**Background**

Schools and amateur bands need an affordable B-flat flugelhorn: the mellow, wide-bored relative of the trumpet, with three valves and the same fingering. Players are students who move over from the trumpet, and the horns are often handled roughly. We plan 1,500 a year.

**Goals**

- Plays in B-flat at A = 440 Hz (ISO 16), with open notes 2 to 8 within 25 cents of true.
- The player can lower the pitch by at least 40 cents from the shortest setting, and the setting holds.
- Notes with valves 1 and 3 together come out sharp on such horns. The left hand must correct them while playing, and the correction must return unaided.
- Valve buttons: finger force 1 to 3 N, travel at most 16 mm, back up within 50 ms of release.
- Condensed water is emptied in seconds, without taking the horn apart.
- Valves open by hand for oiling.

**Constraints**

- Fits our student case, 520 × 280 × 170 mm inside, with the mouthpiece in place.
- Mass at most 1.6 kg.
- Takes standard flugelhorn mouthpieces: 1:20 taper, 10.3 mm at the mouth of the socket. Takes a music lyre with a 4.5 mm square stem.
- A careless push of 25 N on any button, key, lever or slide bends nothing.
- Blowing pressure up to 0.15 bar; warm, wet breath and hand sweat; 0 to 40 °C.
- Works cost at most 600 US dollars.
- The maker is a general metal works with an instrument bench. It can cast, mould, forge, press, spin, cut sheet, turn, mill, grind, weld, braze, plate, paint and anodise, and buys seals, fasteners, wire and stock tube. Its tube bender goes down to a centre-line radius of 1.5 diameters and can't bend tapered tube.

---

## How much tube the notes need

Sound travels at 346 m/s at 25 °C, so a fundamental of 116.5 Hz needs 346 / (2 × 116.5) = 1,485 mm of acoustic length. The cup and the open bell supply part of that; the air path itself is 1,356 mm.

The valves lower the pitch by two, one and three semitones, which takes 12.2, 5.9 and 18.9% of 1,485 mm: 182, 88 and 281 mm. The loops add 184, 87 and 289 mm.

Valves 1 and 3 together need 497 mm but get 473. Slide 3 must therefore move out 12 mm while playing, as each millimetre counts twice.

## Folding it into the case

| Choice | Taken | Alternative | Why it loses |
|---|---|---|---|
| Fold | three passes | five passes | two more tapered bows, and the case doesn't ask for them |
| Valves | pistons | rotary | linkages, and no quick opening by hand |
| Tuning | sliding leadpipe | U-slide after the valves | two parallel legs of about 40 mm where the bore should widen |
| Low notes | sprung trigger | finger ring on slide 3 | nothing returns it |

The leadpipe runs forward to the valves, the front bow turns back under them, and the rear bow leads up into the bell. The horn is 456 mm long, about 250 mm high and 152.5 mm wide over the rolled bell rim. In the 170 mm case, that bell leaves about 9 mm a side for padding.

The bore widens from 8.3 to 10.1 mm in the leadpipe and is nearly cylindrical through the valves. From there it opens steadily to the bell.

## Pistons without liners

The usual light piston is a tube with bent liners brazed in. No 11 mm passage can turn inside a 17 mm piston at our bender's 1.5 diameters, so the three ducts are milled from solid stainless 304, at 11.2 mm. Stainless needs no plating against wet breath. Five pockets in each piston take out weight.

A stroke of 14 mm leaves at most 14 - 11.2 = 2.8 mm of sealing skin between two duct mouths that serve the same port. The piston is ground to 16.98 mm and the casing honed to 17, which gives 0.02 to 0.039 mm of play for the oil to seal.

The spring is 0.4 mm wire with 10 active coils, 41 mm free, at 0.094 N/mm. It is squeezed 19.6 mm at rest and 33.6 mm pressed, so it pushes with 1.84 and 3.16 N. The moving group weighs about 63 g, or 0.62 N, which leaves 1.2 to 2.5 N at the finger. With a mean of 1.88 N, the return takes √(2 × 0.014 × 0.063 / 1.88) = 31 ms before drag.

A stiffer, shorter spring of 0.43 mm wire, 32.3 mm free, would leave only 0.8 N at rest, which is too little. Springs have to be checked by load.

The spring stands on a guide whose heads hook round slots in the spring barrel and sit in keyways in the casing. Necks and heads are unequal, so a student can't put the piston in the wrong way round.

## Bends our bender can't make

Knuckles and long elbows have an 18 mm radius, exactly 1.5 diameters, and are bent from 12 mm tube. Links, short elbows and crooks are tighter, and the two bows are tapered. These are pressed as two halves and silver-brazed.

Edge to edge, a 0.4 mm wall gives the filler almost no area. The halves therefore overlap within the wall by 1.4 mm, or 3.5 walls, with a 0.05 mm gap. The outside stays round after buffing.

## Slides that stay, and one that moves

Slides 1 and 2 must stay where they are set: legs of 11.95 mm in bores of 11.98, with stiff grease. Slide 3 runs in 12.0. All outer tubes are 13.5 mm stock tube, which the cost target favours over tube drawn to order.

The trigger's arm is 24 mm long and swings 40°, from 8° above level to 32° below. That gives 24 × (sin 8° + sin 32°) = 16 mm, and the rod's change of slope makes it 17 mm. A torsion spring of 125 to 230 N mm pulls the slide home against two rubber rings. At the middle of the paddle, 22 mm out, that is 6 to 10 N.

A push of 25 N on the bottom of slide 3, fully out, acts 125 mm below its short elbow. Alone and unbraced, that elbow would see 25 × 125 / 41 = 76 MPa, too near the 100 MPa or so at which annealed brass yields. A brace therefore ties one of the slide's outer tubes to the front bow.

## Tuning and water

The leadpipe slides in a slit sleeve, and a thumbscrew closes a collar round it. At 40 mm out, the pitch is 1,200 × log2(1,525 / 1,485) = 46 cents lower and about 55 mm of pipe is still held.

Water gathers in the front bow and in the crooks of all three slides. Each has a sprung key with a cork pad. Without one, slide 2 would have to be pulled out. Its key is the same as on slides 1 and 3 and hangs under the crook, between their outer tubes: with its saddle it is 16 mm wide in a gap of 38.5 mm, and its tail clears the casing by 1 mm. The drain faces outward, so the player rolls the horn onto its right side to empty this slide. The fourth set of key parts adds to the cost.

## Materials and processes at 1,500 a year

| Pieces | Material | Process, and what it asks |
|---|---|---|
| Bell flare | brass C260, 0.5 mm | spun, rim rolled round a 1.5 mm wire; a round, steadily opening shape |
| Bows | C260, 0.5 mm | pressed halves; each bow in one plane |
| Links, short elbows, crooks | C260, 0.4 mm | pressed halves; one link half serves four times |
| Casings | C260 | turned, ported, honed; a through bore |
| Pistons | stainless 304 | turned, milled, ground; ducts a cutter can reach |
| Legs of all slides, outer tubes of slides 1 and 3, ferrules, sleeve, receiver | nickel silver | turned, sliding faces finished; lead-ins |
| Knuckles, long elbows, outer tubes of slide 2 | C260 tube | elbows and knuckles bent at 18 mm radius; outer tubes turned |
| Leadpipe | C260 | drilled, honed to its cone, ground outside |
| Caps, stems, buttons, barrels, posts | brass C360 | turned; thread reliefs |
| Saddles, trigger bracket, lyre socket | C360 | milled |
| Hook, collar, water keys | brass CW617N | forged, then drilled and milled; draft |
| Flanges, guides, trigger lever, rod | C260 sheet | cut flat, formed where needed |
| Pivot screws; springs | stainless 303; 301 wire | turned; coiled |
| Mouthpiece | C360, silver-plated | turned |
| Pads and felts | cork, NBR, felt | die-cut |

Only the two O-rings on slide 3 are bought complete.

## Joining from hot to cool

1. Braze the pressed halves with a filler that melts at 800 to 830 °C.
2. Braze casings, spacers, links, knuckles and elbows into one block at 620 to 655 °C, so the first seams stay shut. Hone the bores.
3. Solder each slide's legs to its crook, and use the slides as gauges to place the outer tubes.
4. Braze the flare to its stem. Then soft-solder rim wire, ferrules, bows, sleeve, braces and fittings.
5. Buff and lacquer.
6. Fit pistons, caps, slides, trigger, keys, leadpipe and mouthpiece.

## Check against the brief

| Target | Verdict |
|---|---|
| Open notes within 25 cents | to be tested; estimated 8 flat to 17 sharp, good to about 15 cents; 17 + 15 = 32 would miss, so correct the bows' tapers on a prototype before cutting press tools |
| Lower by 40 cents, and hold | 46 cents, met; grip to be tested |
| Valves 1 and 3 corrected | met by length: 17 mm against 12 needed; missed with valve 2 added, which needs 28; unaided return to be tested |
| Finger force 1 to 3 N | met by calculation: 1.2 N at rest, 2.5 N pressed |
| Travel 16 mm | met, 14 mm |
| Return in 50 ms | to be tested; 31 ms without drag |
| Water emptied | met, a key each for the front bow and the three slides |
| Valves open by hand | met, knurled caps |
| Case | met, 456 × 250 × 152.5 mm in 520 × 280 × 170 |
| Mass 1.6 kg | met, 1.40 kg calculated |
| Mouthpiece and lyre | met: 10.3 mm at 1:20; 4.9 mm square socket |
| 25 N push | not shown: work out braced slide 3, the other slides, buttons, keys and trigger; then to be tested, slide 3 first |
| Blowing at 0.15 bar | keys met: air lifts a pad with 0.015 × π/4 × 4² = 0.19 N, against 3 to 4 N of spring; leakage past pistons and slides to be measured |
| Wet breath and sweat | not shown: C260 can lose zinc inside the leadpipe, which may need a brass with less; lacquer and nickel to be tested in sweat |
| 0 to 40 °C | valve fit met: the 0.02 mm play changes by 17 × 20 × 2.6 × 10⁻⁶ = 0.001 mm; valve return and slide grip to be tested at both ends, as oil and grease thicken in the cold |
| 600 dollars | not costed; stock tube, shared halves and lacquer serve it, but parts and labour must be added up before tooling |

Weak spots that remain:

- The finger force depends closely on the spring's rate: 10% less would leave 1.04 N at rest, hardly above the limit. Reject springs under 1.62 N at rest or over 3.62 N pressed.
- Three duct mouths in each piston sit 0.5 to 1 mm off centre, because steep ducts cut oval mouths. The ports are an estimated 93 to 98% open.
- Most of the valve tubing has an 11.2 mm bore, a little narrow for a flugelhorn. It follows from 12 mm stock tube.
- With all three valves down and the trigger fully squeezed, the note stays about 17 cents sharp. This is open: the trigger needs a longer arm, or the buyer must say whether this fingering counts. Valve 3 alone is about 8 cents flat.
- The leadpipe has no outer stop and pulls right out.
- Slide 3 comes off only with a screwdriver.

design.py (build123d, millimetres) builds the pieces and their assembly, and ends with product, the parts list, where each made piece names the folder of its shop programs. Its other words: bodies: what moves as one, the first standing still; joins: how the copies of a body hold; joints: a tree, each at 0 in the pose drawn; after: joints that move first; holds_by: the pair that keeps a setting, or hand, or load; stops: copies that meet at the end of a range; loops: pins that close a linkage; springs: their two ends; order: each copy with the way it comes from, and how far; show: about six seconds of the product at work; stands: false if it is held, hung or bolted down; comes_out: pulls right out; yearly: how many are made in a year; spec: the ratings, loads, sizes and flows of such a product; tolerances: datums, sizes and fits that matter, by piece. Part 1 of 2:

FILE: design.py
"""B-flat flugelhorn with three top-sprung piston valves, a third-slide trigger and four water keys."""
from functools import cache
from math import asin, atan, atan2, copysign, cos, degrees, hypot, radians, sin, sqrt, tan

from build123d import *


GAP, LAP, BUTT = 0.05, 4, 0.2  # solder gap a side, a tube's lap in its socket, and the gap between ends there
FINE, RELIEF = 0.5, 1.1  # pitch of all threads, and the width of a thread's relief
POINT = tan(radians(31))  # a 118 degree drill point
BASE = (Align.CENTER, Align.CENTER, Align.MIN)

# Valves. Valve 1 is nearest the mouthpiece; heights count from the low ports
PITCH, STROKE, PORT_Z, HIGH_PORT, PORT_SKEW = 26, 14, 126, 7, 25
CASING_D, CASING_BOTTOM, CASING_TOP = 21.3, -41.5, 64
BORE, PISTON_PLAY, PISTON_BOTTOM, PISTON_TOP, SKIRT_BORE, SKIRT = 17, 0.02, -8.5, 41, 15.6, 1.5
WINDWAY_D, KNEES = 11.2, ((1.2, 2), (1.5, 14.5), (1, 27.5))
HOLLOWS = {1: ((10, 210, 36.2), (6, 285, 33.7), (10, 120, -4.7), (10, 235, -5.2), (5, 75, -2.8)),  # diameter, bearing and floor of the pockets that lighten a piston
           2: ((10, 300, 36.2), (6, 200, 34), (10, 60, -4.7), (10, 305, -5.2), (5, 105, -2.8)),
           3: ((10, 300, 36.2), (6, 25, 34.2), (10, 120, -4.7), (10, 235, -5.2), (5, 75, -2.8))}
BARREL_D, BARREL_BORE, BARREL_TOP, PLUG_THREAD, PLUG_L, SLOTS, SLOT_Z, SLOT_L = 11.5, 7.3, 62.2, 10, 3.5, (4.2, 3.4), 50.5, 18
GUIDE_Z, GUIDE_T, GUIDE_HEAD, KEYWAY_D, KEYWAY_R, LUG_PLAY, GUIDE_PLAY = 43.5, 0.8, 5.6, (10, 5), 9.4, 0.05, 0.08
COIL_D, COIL_WIRE, COIL_TURNS, COIL_FREE, COIL_TOP = 6.6, 0.4, 10, 41, 65.7  # lifts with 1.8 N, and 3.2 N when pressed
CAP_D, CAP_SKIRT, CAP_FLOOR, CAP_KNURL = 23, 6.5, 2, (3.2, 7.3)
CAP_THREAD, VENT_D, FELT_D, FELT_T, STEM_FLANGE, BOSS_D = 21, 4, 14, 1, 0.8, 8.9
PAD_D, PAD_HOLE, PAD_T, PAD_RECESS = 17.5, 9.3, 1.5, 1
STEM_D, BUTTON_D, BUTTON_H, BUTTON_RIM = 5.5, 17, 4.5, 2
SET_THREAD, BUTTON_STUD, STEM_TAP, STEM_DRILL = 3, 5, 6, 8  # M3 for buttons and thumbscrews
SPACER_Z, SPACER_D = (-25, 39.5), 7.5
DIMPLE_D, DIMPLE_DEPTH = 4, 0.4  # locates a spacer on its casing
PAD_Z = CASING_TOP + CAP_FLOOR - PAD_RECESS
BUTTON_Z = PAD_Z + PAD_T + STROKE
FELT_HOLE, COIL_SEAT = BOSS_D - 0.3, BARREL_BORE  # the coil works freely in the stem as in the barrel
COIL_L = COIL_TOP - GUIDE_Z - GUIDE_T

# Valve tubing and slides
TUBE_D, TUBE_WALL, INNER_WALL = 12, 0.4, 0.3
LEG_D, FREE_BORE, CLOSE_BORE, LEAD_IN, END_GAP = 11.95, 12, 11.98, 0.2, 0.5  # legs are lapped parallel to their bores, and stiff grease holds the close ones
OUTER_D = 13.5  # the nearest stock tube
LEGS, SLIDE_Y, OUTER_TOP, FERRULE_L, BUMPER, BUMPER_GAP = 19.5, 23.5, 116, 8, 2, 1.8
CROOK_Z, SECOND_CROOK_Y, STAY_Z = {1: 80.5, 3: 27.5}, 28, {1: 105, 3: 78}  # slide 2 and the legs of slide 1 lie behind the casings
BEND_R, SHORT_R, KNUCKLE_STRAIGHT, KNUCKLE_END = 18, 10, 8.7, 23
COPE_D = 17.25  # tube ends are coped to stand just clear of the piston
SPLAY, REACH = degrees(atan2(LEGS, SLIDE_Y)), hypot(LEGS, SLIDE_Y)
MAIN_Y = -KNUCKLE_STRAIGHT * sin(radians(PORT_SKEW)) - BEND_R * (1 - cos(radians(PORT_SKEW)))
PORTS = {1: (-PORT_SKEW, 180 + PORT_SKEW, 90 - SPLAY),  # bearings of the low, the high and the upper loop port
         2: (180 + PORT_SKEW, -PORT_SKEW, 90),
         3: (-PORT_SKEW, 180 + PORT_SKEW, 90 + SPLAY)}
SOCKET_L = LAP + 0.5  # the legs of slide 2 are in one with short sockets, which leaves them more length to slide on
OUTER_L = {n: OUTER_TOP - z - FERRULE_L - BUMPER_GAP * (n == 3) for n, z in CROOK_Z.items()} | {2: SECOND_CROOK_Y - SOCKET_L - 5}
INNER_L = {n: OUTER_TOP - z - 2 * LAP - END_GAP for n, z in CROOK_Z.items()} | {2: SECOND_CROOK_Y - BORE / 2 - END_GAP}
SLIDE_BORE = {1: CLOSE_BORE, 2: CLOSE_BORE, 3: FREE_BORE}

BELL_D, BELL_WALL, BELL_Y, BELL_Z, RIM_X, FLARE_X, BELL_END = 152.4, 0.5, 29.5, 173.5, -247, -200, 20
RIM_WIRE, RIM_FLAT = 1.5, 4.8
SCARF = 30  # slope of the cone on which the flare's neck laps into the stem
FLARE_R, FLARE_START, FLARE_POWER = BELL_D / 2 - RIM_WIRE, 11, 0.475  # a Bessel horn
JOINT, JOINT_D, BOTTOM_SLOPE = Vector(-16, 6, 12.5), 16.8, 2  # where branch and tail meet
BOWS = {"branch": dict(y=MAIN_Y, z=PORT_Z + HIGH_PORT, start=-PITCH - KNUCKLE_END - BUTT, corners=(-216, -212), bend=55, power=1.5),  # the powers of the tapers tune the open notes
        "tail": dict(y=BELL_Y, z=BELL_Z, start=FLARE_X, corners=(143, 148.5), bend=75, power=2.2)}
STATIONS = 46  # steps between the sections along a bow and its press tools
BOTTOM_FERRULE, OUTLET_FERRULE, OUTLET_LAP = (18.5, 19), (OUTER_D, 10), 7

# Braces are turned posts, brazed to pressed flanges: the radius of a flange's tube, its length and its width
FLANGES = {"branch": (6.25, 24, 9), "bell": (23.5, 25, 12), "bow": (8.3, 25, 10), "tail": (10.8, 24, 14), "diamond": (OUTER_D / 2, 25, 9.5), "stay": (OUTER_D / 2, 7, 10)}
FLANGE_T, BELL_BRACE_X, HOOK_X, HOOK_SEAT, LYRE_X, LEAD_BRACE_X, SLIDE_FOOT_Z = 0.8, -124.5, -60, 19.5, -91, 141.5, 55
LYRE_SQUARE, LYRE_MOUTH, LYRE_BOX, LYRE_L, LYRE_W, LYRE_FLARE = 4.9, 6.4, 7.5, 19, 10, 2.5  # takes a music lyre's 4.5 square stem
LYRE_BOTTOM, LYRE_FLARE_Z, LYRE_FLOOR, LYRE_BOSS, LYRE_BOSS_D, LYRE_SCREW_L = -2.4, 1, 1.8, 10, 6, 10.5

# Leadpipe and mouthpiece
SLEEVE_X, SLEEVE_END = 45.5, 146
SLIT, SLIT_L, SLIT_DEPTH, SAW_D = 0.8, 9, 2, 20  # sawn in the sleeve, long enough to close under the collar
COLLAR_D, COLLAR_L, LUG_OFFSET, LUG_D, LUG_END, LUG_L, DRAFT = 16, 9, 9.5, 7.5, 5.6, 12, 3
THUMB_L, WING_D, WING_T, WING_Z, WING_MIDDLE = 15, 11, 3, 4.5, 10.5
RECEIVER_L, RECEIVER_D, KNOB_X, MOUTHPIECE_L, RIM_D, CUP_D, THROAT_D = 23, 13.5, 15, 59, 27, 16.5, 4
ENTRY_D, SHANK_TAPER, SHANK_L, SHANK_GRIP = 10.3, 1 / 20, 20, 0.02  # flugelhorn mouthpiece shank
CUP_DEPTH, CUP_FLOOR, BACKBORE_L, VENTURI, LEADPIPE_BORE = 13, 6, 42, 8.3, 10.1  # backbore and leadpipe are smooth cones that meet at the venturi
SPIGOT_D, RECEIVER_DRILL = 10.2, 22  # the receiver's spigot in the leadpipe, and the depth of its socket for the shank
LEADPIPE_L = SLEEVE_END - PITCH - KNUCKLE_END - END_GAP

# Water keys: bearing of the saddle from straight down, angle on to the seat, height of the tail's tip, and lift until it meets the tube
KEYS = {"bow": dict(saddle=49, span=16, tip=0, lift=22), "slide": dict(saddle=65, span=45, tip=-1.5, lift=26)}
KEY_BASE_D, SADDLE_L, SADDLE_Z, PIVOT_H, EAR_GAP, EAR_T, EAR_W = 9.5, 12, (-2.5, 0.2, 1.4), 5.5, 8.5, 2.8, 5  # a wide saddle, with one coil beside the key's cheek
SEAT_H, DRAIN_D, LIP_D, KEY_PAD_D, KEY_PAD_T, KEY_PAD_SQUEEZE, CUP_H, CUP_RECESS = 2.3, 3.2, 4, 8, 3, 0.2, 2.4, 0.8
CUP_Z = SEAT_H - KEY_PAD_SQUEEZE + KEY_PAD_T - CUP_RECESS

# Trigger, seen from the far side: the arm points to the rear, the paddle to the bell
PIVOT, ARM_L, ARM_ANGLE, SQUEEZE = Vector(4 - PITCH - LEGS, 34.5, 70), 24, 172, 40  # arm and rod lie behind slide 3
PADDLE_ANGLE, PADDLE_BEND, PADDLE_OFFSET, PADDLE_X, PADDLE_W = 64, 60, 7.6, (12, 32.5), 8
HUB_R, EYE_R, EYE_T, EYE_D, ROD_T, ROD_W, POST_D = 6, 4, 3.6, 5, 2.5, 3, 6.5  # lever and rod are cut from sheet
FORK_GAP, FORK_EAR, FORK_W, FORK_L, FORK_SKEW, FORK_BACK, FOOT_BEARING = 14, 3, 7.2, 10, 37, 6.8, 30
STOP_ANGLE = ARM_ANGLE + SQUEEZE - degrees(asin((HUB_R - EYE_R) / ARM_L))  # the arm's edge at full squeeze

# Pivots
LEVER_T, PIN_PLAY, END_PLAY, PIN_DEPTH = 2, 0.05, 0.1, 2.8
HUBS = {"key": dict(d=5.2, spigot=4.2, fork=EAR_GAP), "trigger": dict(d=8.4, spigot=6, fork=FORK_GAP)}  # a hub fills its fork, and carries the coil
SCREWS = {"key": dict(head=4.5, thread=3, length=EAR_T, bore=2.3, pin=EAR_GAP + EAR_T),  # these two are threaded under the head, and lock on it
          "trigger": dict(head=5.8, thread=4, length=FORK_EAR, bore=3.3, pin=FORK_GAP + 2),
          "rod": dict(head=5.8, thread=3, length=EYE_T, bore=4, pin=ROD_T + 2 * END_PLAY)}  # a shoulder screw
HEAD_H, HEAD_SLOT, POST_TAP, POST_DRILL = 2, (0.6, 0.9), 4.4, 5.3
POST_H, CHEEK_Y = PIVOT.Y + END_PLAY + EYE_T - SLIDE_Y - TUBE_D / 2, EAR_GAP / 2 - END_PLAY - LEVER_T
TORSION = {"key": dict(wire=1.1, r=3.3, wrap=1615, hand=1, legs=(6, 4.2), hook=0, preload=24),
           "trigger": dict(wire=1.4, r=5.2, wrap=round(7.5 * 360 + PADDLE_ANGLE - STOP_ANGLE - 1), hand=-1, legs=(9, 8), hook=3.3, preload=47)}  # 125 N mm at rest, 230 squeezed
LEG_BEND, COIL_ROOM = 2.1, 8


# Shapes that several pieces share

def polar(r, angle, z=0):
    return Vector(r * cos(radians(angle)), r * sin(radians(angle)), z)


def turned(*section):
    """A half section of (radius, z) points, revolved about Z."""
    with BuildPart() as body:
        with BuildSketch(Plane.XZ):
            Polygon(*section, align=None)
        revolve()
    return body.part


def stud(d, length, z=0):
    """The section of a thread that hangs from a shoulder at z, from its tip up to its relief."""
    r, root = d / 2, d / 2 - 0.7 * FINE
    return [(root, z - length), (r, z - length + r - root), (r, z - RELIEF), (root, z - RELIEF), (root, z)]


def drilled(d, mouth, bottom):
    """The room that a drill leaves, at full size down to bottom."""
    way = Vector(bottom) - mouth
    return Plane(bottom, z_dir=way) * turned((0, -way.length), (d / 2, -way.length), (d / 2, 0), (0, d / 2 * POINT))


def tube(d, bore, length):
    with BuildPart() as body:
        Cylinder(d / 2, length, align=BASE)
        Hole(bore / 2)
    return body.part


def lap_line(r, wall, lipped):
    """A seam's face in a half section, from the bore to the skin: the inside of a lip, or the skived edge that it laps"""
    y = r - wall - GAP * (not lipped)
    return [((-1 if lipped else 1) * sqrt(skin ** 2 - y ** 2), y) for skin in (r - wall, r)]


def half_section(r, wall, lipped):
    """Half a tube, toward +X."""
    with BuildSketch() as section:
        with BuildLine():
            edge = lap_line(r, wall, lipped)
            mirror(Line(*edge), Plane.XZ)
            for (x, y), skin in zip(edge, (r - wall, r)):
                ThreePointArc((x, -y), (skin, 0), (x, y))
        make_face()
    return section.sketch


def bent(path, side=0, copes=()):
    """Valve tube along a path in XY, or its half above (1) or below (-1), coped to the casings' bores. Each half has the lips for half the length."""
    with BuildPart() as body:
        for run, lipped in [(path.trim(0, 0.5), side > 0), (path.trim(0.5, 1), side < 0)] if side else [(path, False)]:
            with BuildSketch(Plane(run @ 0, x_dir=(0, 0, side or 1), z_dir=run % 0)):
                if side:
                    add(half_section(TUBE_D / 2, TUBE_WALL, lipped))
                else:
                    Circle(TUBE_D / 2)
                    Circle(TUBE_D / 2 - TUBE_WALL, mode=Mode.SUBTRACT)
            sweep(path=run)
        for place in copes:
            with Locations(place):
                Cylinder(COPE_D / 2, 20, mode=Mode.SUBTRACT)
    return body.part


def route(points, radius):
    with BuildLine() as path:
        FilletPolyline(*points, radius=radius)
    return path.wire()


def coped(blank, *seats):
    """Each seat is a place and the radius of the tube that runs along X just below it."""
    with BuildPart() as fitting:
        add(blank)
        for place, r in seats:
            with Locations(place * Pos(0, 0, -r) * Rot(0, 90, 0)):
                Cylinder(r + GAP, 60, mode=Mode.SUBTRACT)
    return fitting.part


def limb(*rows):
    """A smooth oval bar in XZ through rows of (x, z, width, thickness)."""
    with BuildLine(Plane.XZ) as spine:
        Spline(*[row[:2] for row in rows])
    with BuildPart() as bar:
        for x, z, width, thickness in rows:
            with BuildSketch(Plane((x, 0, z), x_dir=(0, 1, 0), z_dir=spine.edge().tangent_at(Vector(x, 0, z)))):
                Ellipse(width / 2, thickness / 2)
        loft()
    return bar.part


# Valves

def casing_blank():
    top = [(r, CASING_TOP - CAP_SKIRT - 0.2 - z) for r, z in stud(CAP_THREAD, CAP_SKIRT + 0.2)]
    end = [(BORE / 2, CASING_TOP - 0.3), (BORE / 2 + 0.3, CASING_TOP), *top, (CASING_D / 2, top[-1][1])]
    return turned(*end, *[(r, CASING_TOP + CASING_BOTTOM - z) for r, z in reversed(end)])


def ports(n):
    """Diameter, bearing and height of the four ports of casing n."""
    low, high, loop = PORTS[n]
    main, side = TUBE_D + 2 * GAP, (OUTER_D if n == 2 else TUBE_D) + 2 * GAP
    return [(main, low, 0), (main, high, HIGH_PORT), (side, 90, 0), (side, loop, LEGS)]


def dimples(n):
    return [(bearing, z) for bearing in {1: [180], 2: [0, 180], 3: [0]}[n] for z in SPACER_Z]


def keyways():
    """Centre and diameter of the two unequal keyways."""
    return [((0, side * (KEYWAY_R - d / 2)), d) for side, d in zip((1, -1), KEYWAY_D)]


def make_casing(n):
    with BuildPart() as casing:
        add(casing_blank())
        for d, bearing, z in ports(n):
            with Locations(Plane((0, 0, z), z_dir=polar(1, bearing))):
                Cylinder(d / 2, CASING_D, align=BASE, mode=Mode.SUBTRACT)
        for bearing, z in dimples(n):
            add(drilled(DIMPLE_D, polar(CASING_D, bearing, z), polar(CASING_D / 2 - DIMPLE_DEPTH, bearing, z)), mode=Mode.SUBTRACT)
        for centre, width in keyways():
            with Locations((*centre, GUIDE_Z)):
                Cylinder(width / 2, CASING_TOP, align=BASE, mode=Mode.SUBTRACT)
    return casing.part


def piston_blank(stock=0):
    r, skirt = (BORE - PISTON_PLAY) / 2 + stock, SKIRT_BORE / 2
    return turned((0, PISTON_BOTTOM + SKIRT), (skirt, PISTON_BOTTOM + SKIRT), (skirt, PISTON_BOTTOM), (r - 0.3, PISTON_BOTTOM), (r, PISTON_BOTTOM + 0.3),
                  (r, PISTON_TOP), (skirt, PISTON_TOP), (skirt, PISTON_TOP - SKIRT), (0, PISTON_TOP - SKIRT))


def windways(n):
    """Mouth, knee and mouth of three ducts: straight through at rest, and into and out of the loop when pressed. A steep one starts off centre, so that its oval mouth covers the port."""
    low, high, loop = PORTS[n]
    mouths = [((low, 0), (high, HIGH_PORT - 0.5)), ((low, STROKE), (90, STROKE)), ((high, HIGH_PORT + STROKE + 1), (loop, LEGS + STROKE - 1))]
    return [(polar(BORE / 2, *a), (polar(1, a[0]) + polar(1, b[0])).normalized() * aside + (0, 0, z), polar(BORE / 2, *b)) for (a, b), (aside, z) in zip(mouths, KNEES)]


def hollows(n):
    """Diameter, middle of the floor, and the end that each pocket opens to."""
    return [(d, polar((SKIRT_BORE - d) / 2 - 0.1, bearing, z), PISTON_TOP if z > STROKE else PISTON_BOTTOM) for d, bearing, z in HOLLOWS[n]]


def make_piston(n):
    with BuildPart() as piston:
        add(piston_blank())
        for first, knee, second in windways(n):
            with BuildLine() as duct:
                Polyline(2 * first - knee, knee, 2 * second - knee)
            with BuildSketch(Plane(2 * first - knee, z_dir=knee - first)):
                Circle(WINDWAY_D / 2)
            sweep(path=duct.wire(), transition=Transition.ROUND, mode=Mode.SUBTRACT)
        for d, floor, end in hollows(n):
            with BuildSketch(Plane(floor)):
                Circle(d / 2)
            extrude(amount=end - floor.Z, mode=Mode.SUBTRACT)
    return piston.part


def barrel_blank():
    r, flange, bore, thread, core = BARREL_D / 2, SKIRT_BORE / 2 - GAP, BARREL_BORE / 2, PLUG_THREAD / 2, (PLUG_THREAD - FINE) / 2
    foot, tapped = PISTON_TOP - SKIRT, BARREL_TOP - PLUG_L
    return turned((bore, foot), (flange, foot), (flange, PISTON_TOP), (r, PISTON_TOP), (r, BARREL_TOP), (thread, BARREL_TOP),
                  (thread, tapped - 0.3), (core, tapped - 0.3), (core, tapped - RELIEF), (bore, tapped - RELIEF))


def barrel_slot(width):
    """Longer than the stroke, so that felt and pad are the stops and the guide is not."""
    with BuildSketch(Plane.XZ) as slot:
        with Locations((0, SLOT_Z)):
            RectangleRounded(width, SLOT_L, 1.1)
    return slot.sketch


def make_spring_barrel():
    """Its slots are milled once it is brazed in its piston, and so lie true to the ducts."""
    with BuildPart() as barrel:
        add(barrel_blank())
        for side, width in zip((1, -1), SLOTS):
            extrude(barrel_slot(width), amount=BARREL_D, dir=(0, side, 0), mode=Mode.SUBTRACT)
    return barrel.part


def make_guide():
    """Its disc is captive in the barrel, and its heads hook round the slots so that it can't tip. Necks and heads are unequal: guide and piston each go in one way round."""
    with BuildPart() as guide:
        with BuildSketch():
            for centre, d in keyways():
                with Locations(centre):
                    Circle(d / 2 - LUG_PLAY)
            Rectangle(GUIDE_HEAD, 2 * KEYWAY_R, mode=Mode.INTERSECT)
            Rectangle(BORE, BARREL_D - 0.4, mode=Mode.SUBTRACT)
            for side, slot in zip((1, -1), SLOTS):
                with Locations((0, side * BARREL_D / 4)):
                    Rectangle(slot - 2 * GUIDE_PLAY, BARREL_D / 2)
            Circle(BARREL_BORE / 2 - GUIDE_PLAY)
        extrude(amount=GUIDE_T)
    return guide.part


def make_valve_spring():
    return tube(COIL_D, COIL_D - 2 * COIL_WIRE, COIL_L)


def make_stem():
    """Plugs the barrel; the spring seats in a boss that rises through the top cap."""
    top, seat, boss = BUTTON_Z - BARREL_TOP, COIL_TOP - BARREL_TOP, COIL_TOP + STEM_FLANGE - BARREL_TOP
    r, recess, tap = SET_THREAD / 2, COIL_SEAT / 2, (SET_THREAD - FINE) / 2
    return turned((0, seat), (recess, seat), (recess, -PLUG_L), *stud(PLUG_THREAD, PLUG_L), (FELT_D / 2, 0), (FELT_D / 2, STEM_FLANGE),
                  (BOSS_D / 2, STEM_FLANGE), (BOSS_D / 2, boss - 0.4), (BOSS_D / 2 - 0.4, boss), (STEM_D / 2, boss),
                  (STEM_D / 2, top), (r, top), (r, top - STEM_TAP), (tap, top - STEM_TAP),
                  (tap, top - STEM_DRILL), (0, top - STEM_DRILL - tap * POINT))


def make_button():
    r = BUTTON_D / 2
    return turned((0, -BUTTON_STUD), *stud(SET_THREAD, BUTTON_STUD), (r - 0.5, 0), (r, 0.5), (r, BUTTON_RIM), (r - 0.7, BUTTON_RIM + 0.5),
                  (r - 1, BUTTON_H - 0.6), (r - 1.8, BUTTON_H), (0, BUTTON_H))


def make_cap(top):
    """Open toward -Z, with its floor on z = 0. The top cap passes the stem and holds the pad; the bottom cap is vented."""
    r, thread, (low, high) = CAP_D / 2, CAP_THREAD / 2, [z - CAP_SKIRT for z in CAP_KNURL]
    hole = (PAD_HOLE if top else VENT_D) / 2
    recess = [(PAD_D / 2, CAP_FLOOR), (PAD_D / 2, CAP_FLOOR - PAD_RECESS), (hole, CAP_FLOOR - PAD_RECESS)] if top else [(hole, CAP_FLOOR)]
    return turned((hole, 0), (thread + 0.05, 0), (thread + 0.05, -RELIEF), (thread, -RELIEF), (thread, -CAP_SKIRT), (r - 0.25, -CAP_SKIRT),
                  (r - 0.25, low - 0.25), (r, low), (r, high), (r - 0.4, high + 0.5), (r - 1.3, CAP_FLOOR), *recess)


def make_stem_felt():
    return tube(FELT_D, FELT_HOLE, FELT_T)

def make_cap_pad():
    return tube(PAD_D - 0.2, PAD_HOLE, PAD_T)

def make_spacer():
    half, r, pin = (PITCH - CASING_D) / 2 - GAP, SPACER_D / 2, DIMPLE_D / 2 - GAP
    with BuildPart() as spacer:
        with BuildSketch(Plane.XZ):
            with BuildLine():
                end = Polyline((0, half + DIMPLE_DEPTH + pin * POINT), (pin, half + DIMPLE_DEPTH), (pin, half), (r, half), (r, half - 0.4), (r - 0.4, half - 0.9))
                ThreePointArc(end @ 1, (r, 0), (r - 0.4, 0.9 - half))
                mirror(end, Plane.XZ)
                Line(end @ 0, (0, -(end @ 0).Y))
            make_face()
        revolve()
    return spacer.part



def tube_path(kind):
    """Centre line in XY. Knuckle and elbows leave a casing that stands on the origin."""
    corner = KNUCKLE_STRAIGHT + BEND_R * tan(radians(PORT_SKEW / 2))
    drop, apex = OUTER_TOP - LAP - PORT_Z, polar(PITCH / 2 / cos(radians(PORT_SKEW)), -PORT_SKEW)
    if kind == "crook":
        with BuildLine() as path:
            leg = Line((-LEGS / 2, LAP - BUTT), (-LEGS / 2, 0))
            bow = JernArc(leg @ 1, leg % 1, LEGS / 2, 180)
            Line(bow @ 1, (LEGS / 2, LAP - BUTT))
        return path.wire()
    return route(*{"knuckle": ([polar(5, -PORT_SKEW), polar(corner, -PORT_SKEW), (KNUCKLE_END, MAIN_Y)], BEND_R),
                   "link": ([polar(5, -PORT_SKEW), apex, polar(5, 180 + PORT_SKEW) + (PITCH, 0)], (apex.length - KNUCKLE_STRAIGHT) / tan(radians(PORT_SKEW))),
                   "long": ([(5, 0), (REACH, 0), (REACH, drop - LEGS)], BEND_R),
                   "short": ([(5, 0), (SLIDE_Y, 0), (SLIDE_Y, drop)], SHORT_R)}[kind])


def make_knuckle():
    return bent(tube_path("knuckle"), copes=[Pos()])


def make_link_half():
    return bent(tube_path("link"), 1, [Pos(), Pos(PITCH, 0)])


def make_long_elbow():
    return bent(tube_path("long"), copes=[Rot(90, 0, 0)])


def make_short_elbow_half(side):
    return bent(tube_path("short"), side, [Rot(90, 0, 0)])


def make_crook_half(side):
    with BuildPart() as half:
        add(bent(tube_path("crook"), side))
        with Locations(seat_place("slide")):
            Cylinder(DRAIN_D / 2, 4, mode=Mode.SUBTRACT)
    return half.part


def sleeve(d, bore, length, rings, lead=0):
    """A tube with broken ends, fine turned rings at the given heights, and a lead-in at each mouth."""
    r, inside = d / 2, bore / 2
    grooves = [point for z in rings for point in ((r, z - 0.4), (r - 0.2, z), (r, z + 0.4))]
    return turned((inside + lead, 0), (r - 0.2, 0), (r, 0.2), *grooves, (r, length - 0.2), (r - 0.2, length), (inside + lead, length),
                  *[(inside, length - lead), (inside, lead)] * bool(lead))


def outer_blank(n):
    return sleeve(OUTER_D, SLIDE_BORE[n], OUTER_L[n], [1.5 if n == 2 else OUTER_L[n] - 1.5], LEAD_IN)


def make_outer_tube(n):
    with BuildPart() as outer:
        add(outer_blank(n))
        if n == 2:
            with Locations(Pos(0, 0, SECOND_CROOK_Y - SOCKET_L) * Rot(0, 90, 0)):
                Cylinder(COPE_D / 2, 20, mode=Mode.SUBTRACT)
        else:
            with Locations((0, 0, OUTER_L[n])):
                Hole(TUBE_D / 2 + GAP, LAP)  # the elbow's socket
    return outer.part


def leg_line(start, end, stock=0):
    """The outside of a sliding tube, eased at its tip."""
    r = LEG_D / 2 + stock
    return [(r, start), (r, end - 1), (r - 0.1, end)]


def make_inner_tube(n, stock=0):
    r, bore, socket = OUTER_D / 2, TUBE_D / 2 - (TUBE_WALL if n == 2 else INNER_WALL), TUBE_D / 2 + GAP
    root = [(bore, LAP), (socket, LAP), (socket, 0), (r - 0.2, 0), (r, 0.2), (r, SOCKET_L)] if n == 2 else [(bore, 0)]
    return turned(*root, *leg_line(root[-1][1], INNER_L[n], stock), (bore, INNER_L[n]))


def make_ferrule(d, length, on):
    return sleeve(d, on + 2 * GAP, length, [1.3, length - 1.3])


def make_bumper():
    with BuildPart() as ring:
        Torus((LEG_D + BUMPER) / 2, BUMPER / 2)
    return ring.part


def knob_blank():
    with BuildPart() as knob:
        with BuildSketch(Plane.XZ):
            with BuildLine():
                neck = Polyline((0, -0.6), (2.6, -0.6), (2.6, 0.3), (1.4, 1.1), (1.4, 1.7), (2.1, 2.5))
                bead = ThreePointArc(neck @ 1, (2.5, 3.5), (1.3, 4.9))
                Polyline(bead @ 1, (0, 4.9), neck @ 0)
            make_face()
        revolve()
    return knob.part


def make_pull_knob():
    # Two on the receiver, and a third on slide 2
    return coped(knob_blank(), (Pos(), RECEIVER_D / 2))


# Bell and bows

def bell_r(x):
    return FLARE_R * (FLARE_START / (x - RIM_X + FLARE_START)) ** FLARE_POWER


def bell_slope(x):
    return degrees(atan(FLARE_POWER * bell_r(x) / (x - RIM_X + FLARE_START)))


def bell_line(depth, steps=12):
    """(radius, z) from the small end to the rim, at a depth under the outer skin; z runs from the small end."""
    xs = [RIM_X + (FLARE_X - RIM_X) * (i / steps) ** 1.5 for i in range(steps, -1, -1)]
    return [(bell_r(x) - depth * cos(radians(bell_slope(x))), FLARE_X - x + depth * sin(radians(bell_slope(x))) * (x < FLARE_X)) for x in xs]


def rim_centre():
    return Vector(bell_line(-RIM_WIRE / 2 - GAP)[-1])


def neck_tip():
    """(radius, z) where the neck's cone runs out on the inner skin."""
    outer, inner = bell_line(0)[0][0], bell_line(BELL_WALL)[0][0]
    length = (outer - inner) / (tan(radians(SCARF)) - tan(radians(bell_slope(FLARE_X))))
    return outer - length * tan(radians(SCARF)), -length


def make_bell(curl=265):
    """The rim is rolled back round its wire; with no curl, it is the flat edge as spun."""
    outer, inner, slope = bell_line(0), bell_line(BELL_WALL), bell_slope(RIM_X)
    way, r = polar(1, 90 - slope), RIM_WIRE / 2 + GAP
    with BuildPart() as bell:
        with BuildSketch(Plane.XZ):
            with BuildLine():
                Spline(*outer), Spline(*inner), Polyline(outer[0], neck_tip(), inner[0])
                if curl:
                    lips = [JernArc(outer[-1], way, r, -curl), JernArc(inner[-1], way, r + BELL_WALL, -curl)]
                else:
                    lips = [Line(line[-1], Vector(line[-1]) + way * RIM_FLAT) for line in (outer, inner)]
                Line(lips[0] @ 1, lips[1] @ 1)
            make_face()
        revolve()
    return bell.part


def make_rim_wire():
    with BuildPart() as wire:
        Torus(rim_centre().X, RIM_WIRE / 2)
    return wire.part


def bow_place(name):
    return Pos(JOINT) * Rot(degrees(atan2(BOWS[name]["z"] - JOINT.Z, BOWS[name]["y"] - JOINT.Y)), 0, 0)


@cache
def bow_path(name):
    """Centre line in the bow's plane, from its small end; the origin is the bottom joint."""
    bow = BOWS[name]
    high, (upper, lower) = hypot(bow["y"] - JOINT.Y, bow["z"] - JOINT.Z), [x - JOINT.X for x in bow["corners"]]
    points = [(bow["start"] - JOINT.X, high), (upper, high), *[(x, x * tan(radians(BOTTOM_SLOPE))) for x in (lower, copysign(BUTT, lower))]]
    return route(points if name == "branch" else points[::-1], bow["bend"])


def bow_r(name, u):
    """Radius at a share u of the centre line; the tail runs on into the bell's stem."""
    length = bow_path(name).length
    small, large, stem = (TUBE_D / 2, JOINT_D / 2, 0) if name == "branch" else (JOINT_D / 2, bell_r(BELL_END), BELL_END - FLARE_X)
    if (1 - u) * length < stem:
        return bell_r(FLARE_X + (1 - u) * length) if stem else large
    return small + (large - small) * (u * length / (length - stem)) ** BOWS[name]["power"]


def on_bow(name, point):
    """The place on a bow's skin that faces a point of the product, with X along the skin."""
    path, place = bow_path(name), bow_place(name)
    point = (place.inverse() * Pos(point)).position
    u = path.param_at_point(path.closest_points(point)[0])
    outward = (point - path @ u).normalized()
    taper = (bow_r(name, u + 0.01) - bow_r(name, u - 0.01)) / (0.02 * path.length)
    return place * Plane(path @ u + outward * bow_r(name, u), x_dir=path % u + outward * taper, z_dir=outward - (path % u) * taper).location


def stem_mouth():
    """Radius of the countersink that takes the flare's neck."""
    return bell_r(FLARE_X) + GAP / cos(radians(SCARF))


def make_bow_half(name, side):
    """The near half (1) has the lips."""
    path = bow_path(name)
    with BuildPart() as half:
        for u in [i / STATIONS for i in range(STATIONS + 1)]:
            with BuildSketch(Plane(path @ u, x_dir=(0, 0, side), z_dir=path % u)):
                add(half_section(bow_r(name, u), BELL_WALL, side > 0))
        loft()
        if name == "branch":
            with Locations(seat_place("bow")):
                Cylinder(DRAIN_D / 2, 4, mode=Mode.SUBTRACT)
        else:
            with Locations(Plane(path @ 1, z_dir=path % 1)):
                Cone(*[stem_mouth() + z * tan(radians(SCARF)) for z in (-4, 4)], 8, mode=Mode.SUBTRACT)
    return half.part


# Braces and fittings; each stands on a tube that runs along X just below its origin

def make_flange(kind):
    r, length, width = FLANGES[kind]
    with BuildPart() as flange:
        with BuildSketch(Plane.XY.offset(-r)) as plan:
            if kind == "diamond":
                Polygon((length / 2 + 2, 0), (0, width / 2), (-length / 2 - 2, 0), (0, -width / 2), align=None)
                fillet(plan.vertices(), 1.2)
            else:
                Ellipse(length / 2, width / 2)
        extrude(amount=r + 2 * FLANGE_T)
        with Locations(Pos(0, 0, -r) * Rot(0, 90, 0)):
            Cylinder(r + GAP + FLANGE_T, 2 * length, mode=Mode.INTERSECT)
            Cylinder(r + GAP, 2 * length, mode=Mode.SUBTRACT)
    return flange.part


def on_flange(kind, place):
    return place * Pos(0, 0, GAP + FLANGE_T), FLANGES[kind][0] + GAP + FLANGE_T


def on_tube(x, bearing, z):
    """A place on an upright outer tube, with X up."""
    return Plane(polar(OUTER_D / 2, bearing, z) + (x, SLIDE_Y), x_dir=(0, 0, 1), z_dir=polar(1, bearing)).location


@cache
def flange_places():
    branch = on_bow("branch", (BELL_BRACE_X, BELL_Y, BELL_Z))
    return {"branch": [branch], "bell": [on_bow("tail", branch.position)], "bow": [on_bow("branch", (-PITCH - LEGS, JOINT.Y, 2 * JOINT.Z))],
            "tail": [on_bow("tail", (LEAD_BRACE_X, MAIN_Y, PORT_Z))],
            "diamond": [on_tube(-PITCH - LEGS, 270, SLIDE_FOOT_Z), on_tube(-PITCH - LEGS, 90 - FOOT_BEARING, PIVOT.Z - 5)],
            "stay": [on_tube(x + side * LEGS, 180 * side, STAY_Z[n]) for n, x in ((1, PITCH), (3, -PITCH - LEGS)) for side in (0, 1)]}


@cache
def brace_ends(kind):
    """A post's place in the product, its span, and its two seats as it sees them."""
    flanges = {name: [on_flange(name, place) for place in places] for name, places in flange_places().items()}
    collar, casing = Vector(LEAD_BRACE_X, MAIN_Y, PORT_Z), Vector(0, CASING_D / 2, BELL_Z)
    outward = Vector(0, *tuple(flanges["tail"][0][0].position - collar)[1:]).normalized()
    seats = {"bell": flanges["branch"] + flanges["bell"], "slide": flanges["bow"] + flanges["diamond"][:1], "stay": flanges["stay"][:2],
             "leadpipe": [*flanges["tail"], (Plane(collar + outward * COLLAR_D / 2, x_dir=(1, 0, 0), z_dir=outward).location, COLLAR_D / 2)],
             "casing": [(Plane(casing, x_dir=(0, 0, 1), z_dir=(0, 1, 0)).location, CASING_D / 2), (on_bow("tail", casing), bell_r(0))]}[kind]
    start, end = seats[0][0].position, seats[1][0].position + Vector(0, -0.2, 7) * (kind == "slide")
    place = Plane(start, z_dir=end - start).location
    return place, (end - start).length, [(place.inverse() * seat, r) for seat, r in seats]


def brace_blank(kind):
    span = brace_ends(kind)[1]
    if kind == "stay":
        with BuildPart() as ball:
            with Locations((0, 0, span / 2)):
                Sphere(span / 2 + 0.5)
                Box(10, 10, span + 0.4, mode=Mode.INTERSECT)
        return ball.part
    side = {"bell": [(3, -0.8), (3, 6), (3.3, 6.3), (3.3, 7), (2.4, 8), (2.4, span - 8), (3.3, span - 7), (3.3, span - 6.3), (3, span - 6), (3, span + 0.4)],
            "slide": [(2.5, -0.8), (2.5, 10), (2.9, 10.4), (2.9, 11.5), (2, 11.5), (2, span - 1), (1.2, span)],
            "leadpipe": [(3.5, -0.8), (3.5, 2), (2.6, 3), (2.6, span - 2.5), (3.5, span - 1.5), (3.5, span + 1)],
            "casing": [(4, -0.8), (4, span + 0.6)]}[kind]  # between the second casing and the bell
    return turned((0, side[0][1]), *side, (0, side[-1][1]))


def make_brace(kind):
    return coped(brace_blank(kind), *brace_ends(kind)[2])


def hook_forging():
    return limb((-14, 0.5, 1.8, 1.4), (-8, 0.7, 4.6, 2.8), (0, 0.8, 6, 3), (6.5, 1.7, 6, 3), (11.4, 5.6, 5.8, 2.9), (13.1, 12.2, 5.5, 2.8),
                (10.3, 19.6, 5, 2.4), (3.6, 23.3, 5, 2.2), (-3.2, 24, 4.6, 1.8), (-6.8, 25.6, 2.5, 1.2))


def make_finger_hook():
    return coped(hook_forging(), (Pos(), HOOK_SEAT))


def make_lyre_socket():
    middle, r = LYRE_FLOOR + LYRE_SQUARE / 2, FLANGES["branch"][0]
    with BuildPart() as socket:
        with BuildSketch(Plane.YZ):
            with Locations((0, middle + LYRE_BOX / 2)):
                Rectangle(LYRE_W, 2 * LYRE_BOX, align=(Align.CENTER, Align.MAX))
            with Locations(*[(side * (LYRE_BOX / 2 + LYRE_FLARE), LYRE_FLARE_Z + 5) for side in (1, -1)]):
                SlotCenterToCenter(10, 2 * LYRE_FLARE, rotation=90, mode=Mode.SUBTRACT)
        extrude(amount=LYRE_L / 2, both=True)
        split(bisect_by=Plane.XY.offset(LYRE_BOTTOM))
        with Locations((0, 0, middle)):
            Cylinder(LYRE_BOSS_D / 2, LYRE_BOSS - middle, align=BASE)
            Cylinder(SET_THREAD / 2, LYRE_BOSS, align=BASE, mode=Mode.SUBTRACT)
            Box(LYRE_L, LYRE_SQUARE, LYRE_SQUARE, mode=Mode.SUBTRACT)
        with Locations(*[Pos(side * LYRE_L / 2, 0, middle) * Rot(0, -90 * side, 0) for side in (1, -1)]):
            Cone(LYRE_MOUTH / 2, 1, LYRE_MOUTH / 2 - 1, align=BASE, mode=Mode.SUBTRACT)
    return coped(socket.part, (Pos(), r))


def make_lyre_screw():
    with BuildPart() as screw:
        with BuildSketch(Plane.XZ):
            with BuildLine():
                body = Polyline((0, 3), (0, -LYRE_SCREW_L), *stud(SET_THREAD, LYRE_SCREW_L), (3.8, 0), (4.2, 0.4), (4.2, 2))
                RadiusArc(body @ 1, body @ 0, -10)
            make_face()
        revolve()
    return screw.part


# Leadpipe and mouthpiece, along Z toward the player

def sleeve_blank():
    return sleeve(OUTER_D, FREE_BORE, SLEEVE_END - SLEEVE_X, [1.5], LEAD_IN)


def make_leadpipe_sleeve():
    with BuildPart() as body:
        add(sleeve_blank())
        Cylinder(TUBE_D / 2 + GAP, LAP, align=BASE, mode=Mode.SUBTRACT)  # the knuckle's socket
        with BuildSketch(Plane.YZ):
            with Locations((SLIT_DEPTH - (OUTER_D + SAW_D) / 2, SLEEVE_END - SLEEVE_X)):
                SlotCenterToCenter(2 * SLIT_L, SAW_D, rotation=90)
        extrude(amount=SLIT / 2, both=True, mode=Mode.SUBTRACT)
    return body.part


def collar_forging():
    r, end = COLLAR_D / 2, COLLAR_D / 2 - COLLAR_L / 2 * tan(radians(DRAFT))
    lug = [(LUG_D / 2, 1), (LUG_END / 2, LUG_L / 2), (0, LUG_L / 2 + 0.8)]
    with BuildPart() as forging:
        add(turned((0, -COLLAR_L / 2), (end, -COLLAR_L / 2), (r, 0), (end, COLLAR_L / 2), (0, COLLAR_L / 2)))
        with Locations(Pos(0, -LUG_OFFSET, 0) * Rot(0, 90, 0)):
            add(turned(*lug, *[(x, -z) for x, z in reversed(lug)]))
    return forging.part


def make_clamp_collar():
    with BuildPart() as collar:
        add(collar_forging())
        with Locations(*[Pos(side * LUG_L / 2, -LUG_OFFSET, 0) * Rot(0, 90 * side, 0) for side in (1, -1)]):
            Cylinder(LUG_END / 2, LUG_L, align=BASE, mode=Mode.SUBTRACT)
        with Locations(Pos(0, -LUG_OFFSET, 0) * Rot(0, -90, 0)):
            Hole(SET_THREAD / 2)
            Cylinder(SET_THREAD / 2 + 0.2, LUG_L, align=BASE, mode=Mode.SUBTRACT)
        Hole(OUTER_D / 2 + GAP)
        with Locations((0, -LUG_OFFSET, 0)):
            Box(SLIT, LUG_OFFSET, COLLAR_L, mode=Mode.SUBTRACT)
    return collar.part


def thumbscrew_blank():
    with BuildPart() as screw:
        with BuildSketch(Plane.XZ):
            with BuildLine():
                body = Polyline((0, WING_MIDDLE + WING_D / 2), (0, -THUMB_L), *stud(SET_THREAD, THUMB_L), (2.6, 0), (2.6, 4.2), polar(WING_D / 2, -45) + (0, WING_MIDDLE))
                ThreePointArc(body @ 1, (WING_D / 2, WING_MIDDLE), body @ 0)
            make_face()
        revolve()
    return screw.part


def make_thumbscrew():
    with BuildPart() as screw:
        add(thumbscrew_blank())
        with Locations((0, WING_T / 2 + 5, WING_Z), (0, -WING_T / 2 - 5, WING_Z)):
            Box(20, 10, 20, align=BASE, mode=Mode.SUBTRACT)
    return screw.part


def leadpipe_bore():
    return [(VENTURI / 2, LAP), (LEADPIPE_BORE / 2, LEADPIPE_L)]


def make_leadpipe():
    """Along Z away from the player, from the receiver's socket."""
    socket = SPIGOT_D / 2 + GAP
    return turned(*leadpipe_bore()[::-1], (socket, LAP), (socket, 0), *leg_line(0, LEADPIPE_L))


def make_receiver():
    r, spigot, small, tip, floor = RECEIVER_D / 2, SPIGOT_D / 2, (ENTRY_D - SHANK_L * SHANK_TAPER) / 2, GAP - LAP, RECEIVER_L - RECEIVER_DRILL
    return turned((VENTURI / 2, tip), (spigot - 0.2, tip), (spigot, tip + 0.2), (spigot, 0), (r, 0), (r, RECEIVER_L - 2.3), (r + 0.3, RECEIVER_L - 2), (r + 0.3, RECEIVER_L - 0.5),
                  (r - 0.2, RECEIVER_L), (ENTRY_D / 2, RECEIVER_L), (small, RECEIVER_L - SHANK_L), (small, floor), (VENTURI / 2, floor + (VENTURI / 2 - small) * POINT))


def make_mouthpiece():
    tip, r, end = (ENTRY_D - SHANK_L * SHANK_TAPER + SHANK_GRIP) / 2, RIM_D / 2, MOUTHPIECE_L
    with BuildPart() as mouthpiece:
        with BuildSketch(Plane.XZ):
            with BuildLine():
                shank = Polyline((CUP_FLOOR / 2, end - CUP_DEPTH), (THROAT_D / 2, end - CUP_DEPTH - POINT), (THROAT_D / 2, BACKBORE_L), (VENTURI / 2, 0),
                                 (tip, 0), (tip + 35 * SHANK_TAPER / 2, 35), (6.5, 35.6), (6.5, 37))
                bowl = RadiusArc(shank @ 1, (10.2, 47), -16)
                waist = RadiusArc(bowl @ 1, (12.4, 50.5), 5)
                band = Polyline(waist @ 1, (12.4, 51.5), (r - 0.4, 52), (r - 0.4, 52.8), (r, 53.2), (r, end - 2.5))
                rim = RadiusArc(band @ 1, (r - 2.5, end), -2.5)
                face = Line(rim @ 1, (CUP_D / 2 + 1.5, end))
                bite = RadiusArc(face @ 1, (CUP_D / 2, end - 1.5), -1.5)
                RadiusArc(bite @ 1, shank @ 0, 18)
            make_face()
        revolve()
    return mouthpiece.part


# Water keys; saddle and seat stand on the outside of a bend, with Z pointing outward and X toward the key's tail

@cache
def key_bend(kind):
    """Centre and radius of the bend that carries a key, and the radius of its tube."""
    if kind == "slide":
        return Vector(), LEGS / 2, TUBE_D / 2
    path = bow_path("branch")
    arc = path.edges().filter_by(GeomType.CIRCLE).sort_by(Axis.Y)[0]
    return arc.arc_center, arc.radius, bow_r("branch", path.param_at_point(arc @ 0.5))


def key_place(kind, bearing):
    centre, bend, r = key_bend(kind)
    return Plane(centre + polar(bend + r, -90 - bearing), x_dir=polar(1, 180 - bearing), z_dir=polar(1, -90 - bearing)).location


def saddle_place(kind):
    return key_place(kind, KEYS[kind]["saddle"])


def seat_place(kind):
    return key_place(kind, KEYS[kind]["saddle"] - KEYS[kind]["span"])


def cup_place(kind):
    """The cup's mouth, seen from the pivot."""
    return Pos(0, 0, -PIVOT_H) * saddle_place(kind).inverse() * seat_place(kind) * Pos(0, 0, CUP_Z)


def on_bend(kind, blank):
    _, bend, r = key_bend(kind)
    with BuildPart() as fitting:
        add(blank)
        with Locations(Pos(0, 0, -bend - r) * Rot(90, 0, 0) * Rot(0, 0, -90)):
            Torus(bend, r + GAP, mode=Mode.SUBTRACT)
    return fitting.part

def seat_blank():
    r, hole = KEY_BASE_D / 2, DRAIN_D / 2
    return turned((hole, -2.3), (r, -2.3), (r, SEAT_H - 0.7), (LIP_D / 2 + 0.4, SEAT_H - 0.7), (LIP_D / 2, SEAT_H), (hole, SEAT_H))


def make_seat(kind):
    return on_bend(kind, seat_blank())

def saddle_plans():
    """Outlines of the base, the floor and the fork."""
    with BuildSketch() as base:
        SlotOverall(SADDLE_L, KEY_BASE_D)
    with BuildSketch() as fork:
        RectangleRounded(EAR_W, EAR_GAP + 2 * EAR_T, 0.4)
    with BuildSketch() as floor:
        add([base.sketch, fork.sketch])
        fillet(floor.vertices().filter_by(lambda corner: abs(abs(corner.X) - EAR_W / 2) < 0.01 and abs(corner.Y) < KEY_BASE_D / 2), 2.6)
    return base.sketch, floor.sketch, fork.sketch


def make_saddle(kind):
    screw, levels = SCREWS["key"], (*SADDLE_Z, PIVOT_H + EAR_W / 2)
    with BuildPart() as saddle:
        for plan, low, high in zip(saddle_plans(), levels, levels[1:]):
            extrude(Pos(0, 0, low) * plan, amount=high - low)
        with Locations((0, 0, SADDLE_Z[2])):
            Box(SADDLE_L, EAR_GAP, 10, align=BASE, mode=Mode.SUBTRACT)
        with Locations(Pos(0, 0, PIVOT_H) * Rot(-90, 0, 0)):
            Hole(screw["bore"] / 2)
            Cylinder(screw["thread"] / 2, 10, align=BASE, mode=Mode.SUBTRACT)
    return on_bend(kind, saddle.part)


def key_forging(kind):
    """Parted on XZ."""
    cup, tip, r = cup_place(kind), KEYS[kind]["tip"], KEY_BASE_D / 2 + 0.1
    root, knee = [(cup * Pos(x, 0, z)).position for x, z in ((2.5, 1.5), (7.5, 3 if kind == "bow" else 2.6))]
    with BuildPart() as key:
        for y, draft in ((-1, 0.1), (0, 0), (CHEEK_Y + LEVER_T, 0.25)):
            with BuildSketch(Plane.XZ.offset(-y).shift_origin((0, y, 1.3))):
                Ellipse(3.5 - draft, 4.8 - draft)
        loft(ruled=True)
        add(limb((root.X, root.Z, 2.6, 1.2), (knee.X, knee.Z, 3.4, 2.6), (0, 5.1, 4.5, 2.6), (8, 4.4, 4.5, 2.2), (17, 2.3 + 0.6 * tip, 7, 2.1), (22, 0.9 + 0.9 * tip, 6, 2), (25, tip, 2.6, 1.5)))
        add(cup * turned((0, -0.9), (r, 0), (r, CUP_H - 0.6), (0, CUP_H + 0.2)))
    return key.part


def coil_room():
    """Milled beside the cheek; the spring's leg bears on its flat."""
    with BuildSketch(Plane.XZ.offset(-CHEEK_Y)) as room:
        SlotCenterPoint((TORSION["key"]["legs"][0] / 2, 0), (0, 0), COIL_ROOM)
    return room.sketch


def make_water_key(kind):
    with BuildPart() as key:
        add(key_forging(kind))
        extrude(coil_room(), amount=EAR_GAP, mode=Mode.SUBTRACT)
        with Locations(Rot(90, 0, 0)):
            Hole(HUBS["key"]["spigot"] / 2 + GAP)
        with Locations(cup_place(kind) * Rot(180, 0, 0)):
            Cylinder(KEY_BASE_D / 2 + 0.25, 2, align=BASE, mode=Mode.SUBTRACT)
            Cylinder(KEY_PAD_D / 2 + GAP, 2 * CUP_RECESS, mode=Mode.SUBTRACT)
    return key.part


def make_key_pad():
    with BuildPart() as pad:
        Cylinder(KEY_PAD_D / 2, KEY_PAD_T, align=BASE)
    return pad.part


def make_hub(kind):
    hub, bore = HUBS[kind], SCREWS[kind]["bore"] / 2
    r, spigot, length = hub["d"] / 2, hub["spigot"] / 2, hub["fork"] - 2 * END_PLAY
    return turned((bore, 0), (spigot, 0), (spigot, LEVER_T), (r, LEVER_T), (r, length - 0.3), (r - 0.3, length), (bore, length))


def screw_blank(kind):
    size = SCREWS[kind]
    r, pin, tip = size["head"] / 2, (size["bore"] - PIN_PLAY) / 2, -size["pin"] - size["length"]
    if kind == "rod":
        shank = [*stud(size["thread"], size["length"], -size["pin"]), (pin, -size["pin"]), (pin, 0)]
    else:
        shank = [(pin - 0.25, tip), (pin, tip + 0.25), (pin, -size["length"]), *stud(size["thread"], size["length"])[1:]]
    return turned((0, tip), *shank, (r, 0), (r, HEAD_H - 0.4), (r - 0.4, HEAD_H), (0, HEAD_H))


def make_pivot_screw(kind):
    with BuildPart() as screw:
        add(screw_blank(kind))
        with Locations((0, 0, HEAD_H - HEAD_SLOT[1])):
            Box(10, *HEAD_SLOT, align=BASE, mode=Mode.SUBTRACT)
    return screw.part


def torsion_path(kind):
    size = TORSION[kind]
    pitch, hand = size["wire"] + 0.03, size["hand"]
    with BuildLine() as path:
        coil = Helix(pitch, pitch * size["wrap"] / 360, size["r"], lefthand=hand < 0)
        tip = coil @ 0 - polar(size["legs"][0], 90 * hand)
        if size["hook"]:
            FilletPolyline(tip - (0, 0, size["hook"]), tip, coil @ 0, radius=LEG_BEND)
        else:
            Line(tip, coil @ 0)
        Line(coil @ 1, coil @ 1 + polar(size["legs"][1], hand * (90 + size["wrap"])))
    return path.wire()


def make_torsion_spring(kind):
    path = torsion_path(kind)
    with BuildPart() as spring:
        with BuildSketch(Plane(path @ 0, z_dir=path % 0)):
            Circle(TORSION[kind]["wire"] / 2)
        sweep(path=path)
    return spring.part


# Trigger; Z runs along the pivot, away from the slide

def bracket_plan():
    """X runs along the face that stops the arm and bears the spring's leg."""
    with BuildSketch() as plan:
        SlotCenterPoint(polar(FORK_L / 2, FORK_SKEW), (0, 0), FORK_W)
    return plan.sketch


def bracket_seat():
    return on_flange("diamond", BRACKET.inverse() * flange_places()["diamond"][1])


def make_trigger_bracket():
    screw = SCREWS["trigger"]
    with BuildPart() as bracket:
        extrude(Pos(0, 0, -FORK_BACK) * bracket_plan(), amount=FORK_BACK + FORK_GAP + FORK_EAR)
        Box(40, 2 * HUB_R, FORK_GAP, align=BASE, mode=Mode.SUBTRACT)
        add(drilled(screw["bore"], (0, 0, 1), (0, 0, -PIN_DEPTH)), mode=Mode.SUBTRACT)
        Cylinder(screw["thread"] / 2, 2 * FORK_GAP, align=BASE, mode=Mode.SUBTRACT)
    return coped(bracket.part, bracket_seat())


def lever_plate():
    """The flat of the lever, with X along its paddle."""
    arm, spring, (start, end) = ARM_ANGLE - PADDLE_ANGLE, TORSION["trigger"], PADDLE_X
    flank = 90 - degrees(asin((HUB_R - EYE_R) / ARM_L))
    with BuildSketch() as plate:
        Circle(HUB_R)
        Polygon(polar(HUB_R, arm - flank), polar(EYE_R, arm - flank) + polar(ARM_L, arm), polar(EYE_R, arm + flank) + polar(ARM_L, arm), polar(HUB_R, arm + flank), align=None)
        Polygon(polar(HUB_R, -100), (start - 3, -PADDLE_OFFSET), (end, -PADDLE_OFFSET), (end, 3 - PADDLE_OFFSET), (start + 2, 5 - PADDLE_OFFSET), polar(HUB_R, 45), align=None)
        Circle(HUBS["trigger"]["spigot"] / 2 + GAP, mode=Mode.SUBTRACT)
        with Locations(polar(ARM_L, arm)):
            Circle(EYE_R)
            Circle(EYE_D / 2 + GAP, mode=Mode.SUBTRACT)
        with Locations((spring["legs"][0] - 0.6, -spring["r"])):
            RectangleRounded(3, spring["wire"] + 0.1, 0.3, mode=Mode.SUBTRACT)  # takes the spring's hook
    return plate.sketch


def paddle_plate():
    """From the end of its bend, along -Y."""
    start, end = PADDLE_X
    with BuildSketch() as paddle:
        Polygon((start, 0), (start + 3, -PADDLE_W), (end, -PADDLE_W), (end, 0), align=None)
        fillet(paddle.vertices().group_by(Axis.Y)[0], 2.5)
    return paddle.sketch


def make_trigger_lever():
    start, end = PADDLE_X
    bend = Axis((0, -PADDLE_OFFSET, 2 * LEVER_T), (-1, 0, 0))
    with BuildPart() as lever:
        extrude(lever_plate(), amount=LEVER_T)
        with BuildSketch(Plane.XZ.offset(PADDLE_OFFSET)):
            with Locations((start, 0)):
                Rectangle(end - start, LEVER_T, align=(Align.MIN, Align.MIN))
        revolve(axis=bend, revolution_arc=PADDLE_BEND)
        extrude((Pos(0, -PADDLE_OFFSET) * paddle_plate()).rotate(bend, PADDLE_BEND), amount=LEVER_T, dir=Vector(0, 0, 1).rotate(bend, PADDLE_BEND))
    return lever.part


def make_trigger_eye():
    thread = SCREWS["rod"]["thread"] / 2
    return turned((thread, 0), (EYE_D / 2, 0), (EYE_D / 2, LEVER_T), (POST_D / 2, LEVER_T), (POST_D / 2, EYE_T), (thread, EYE_T))


def rod_ends():
    """The rod's two pins, in the trigger's frame."""
    return polar(ARM_L, ARM_ANGLE), Vector(PIVOT.X + PITCH + LEGS / 2, CROOK_Z[3] - LEGS / 2 - PIVOT.Z)


def rod_plate(bore):
    top, bottom = rod_ends()
    length = (bottom - top).length
    with BuildSketch() as plate:
        Rectangle(length, ROD_W, align=(Align.MIN, Align.CENTER))
        with Locations((0, 0), (length, 0)):
            Circle(EYE_R)
        fillet(plate.vertices().filter_by(lambda corner: abs(corner.Y) > 1), 4)
        with Locations((0, 0), (length, 0)):
            Circle(bore / 2, mode=Mode.SUBTRACT)
    return plate.sketch


def make_link_rod():
    with BuildPart() as rod:
        extrude(rod_plate(SCREWS["rod"]["bore"]), amount=ROD_T)
    return rod.part


def post_blank():
    thread, core = SCREWS["rod"]["thread"] / 2, (SCREWS["rod"]["thread"] - FINE) / 2
    return turned((0, -1), (POST_D / 2, -1), (POST_D / 2, 1.5), (2.8, 2.2), (2.8, POST_H), (thread, POST_H), (thread, POST_H - POST_TAP), (core, POST_H - POST_TAP),
                  (core, POST_H - POST_DRILL), (0, POST_H - POST_DRILL - core * POINT))


def make_slide_post():
    with BuildPart() as post:
        add(post_blank())
        with Locations((0, LEGS / 2, -TUBE_D / 2)):
            Torus(LEGS / 2, TUBE_D / 2 + GAP, mode=Mode.SUBTRACT)
    return post.part


# Places in the product

VALVES = [Pos(x, 0, PORT_Z) for x in (PITCH, 0, -PITCH)]
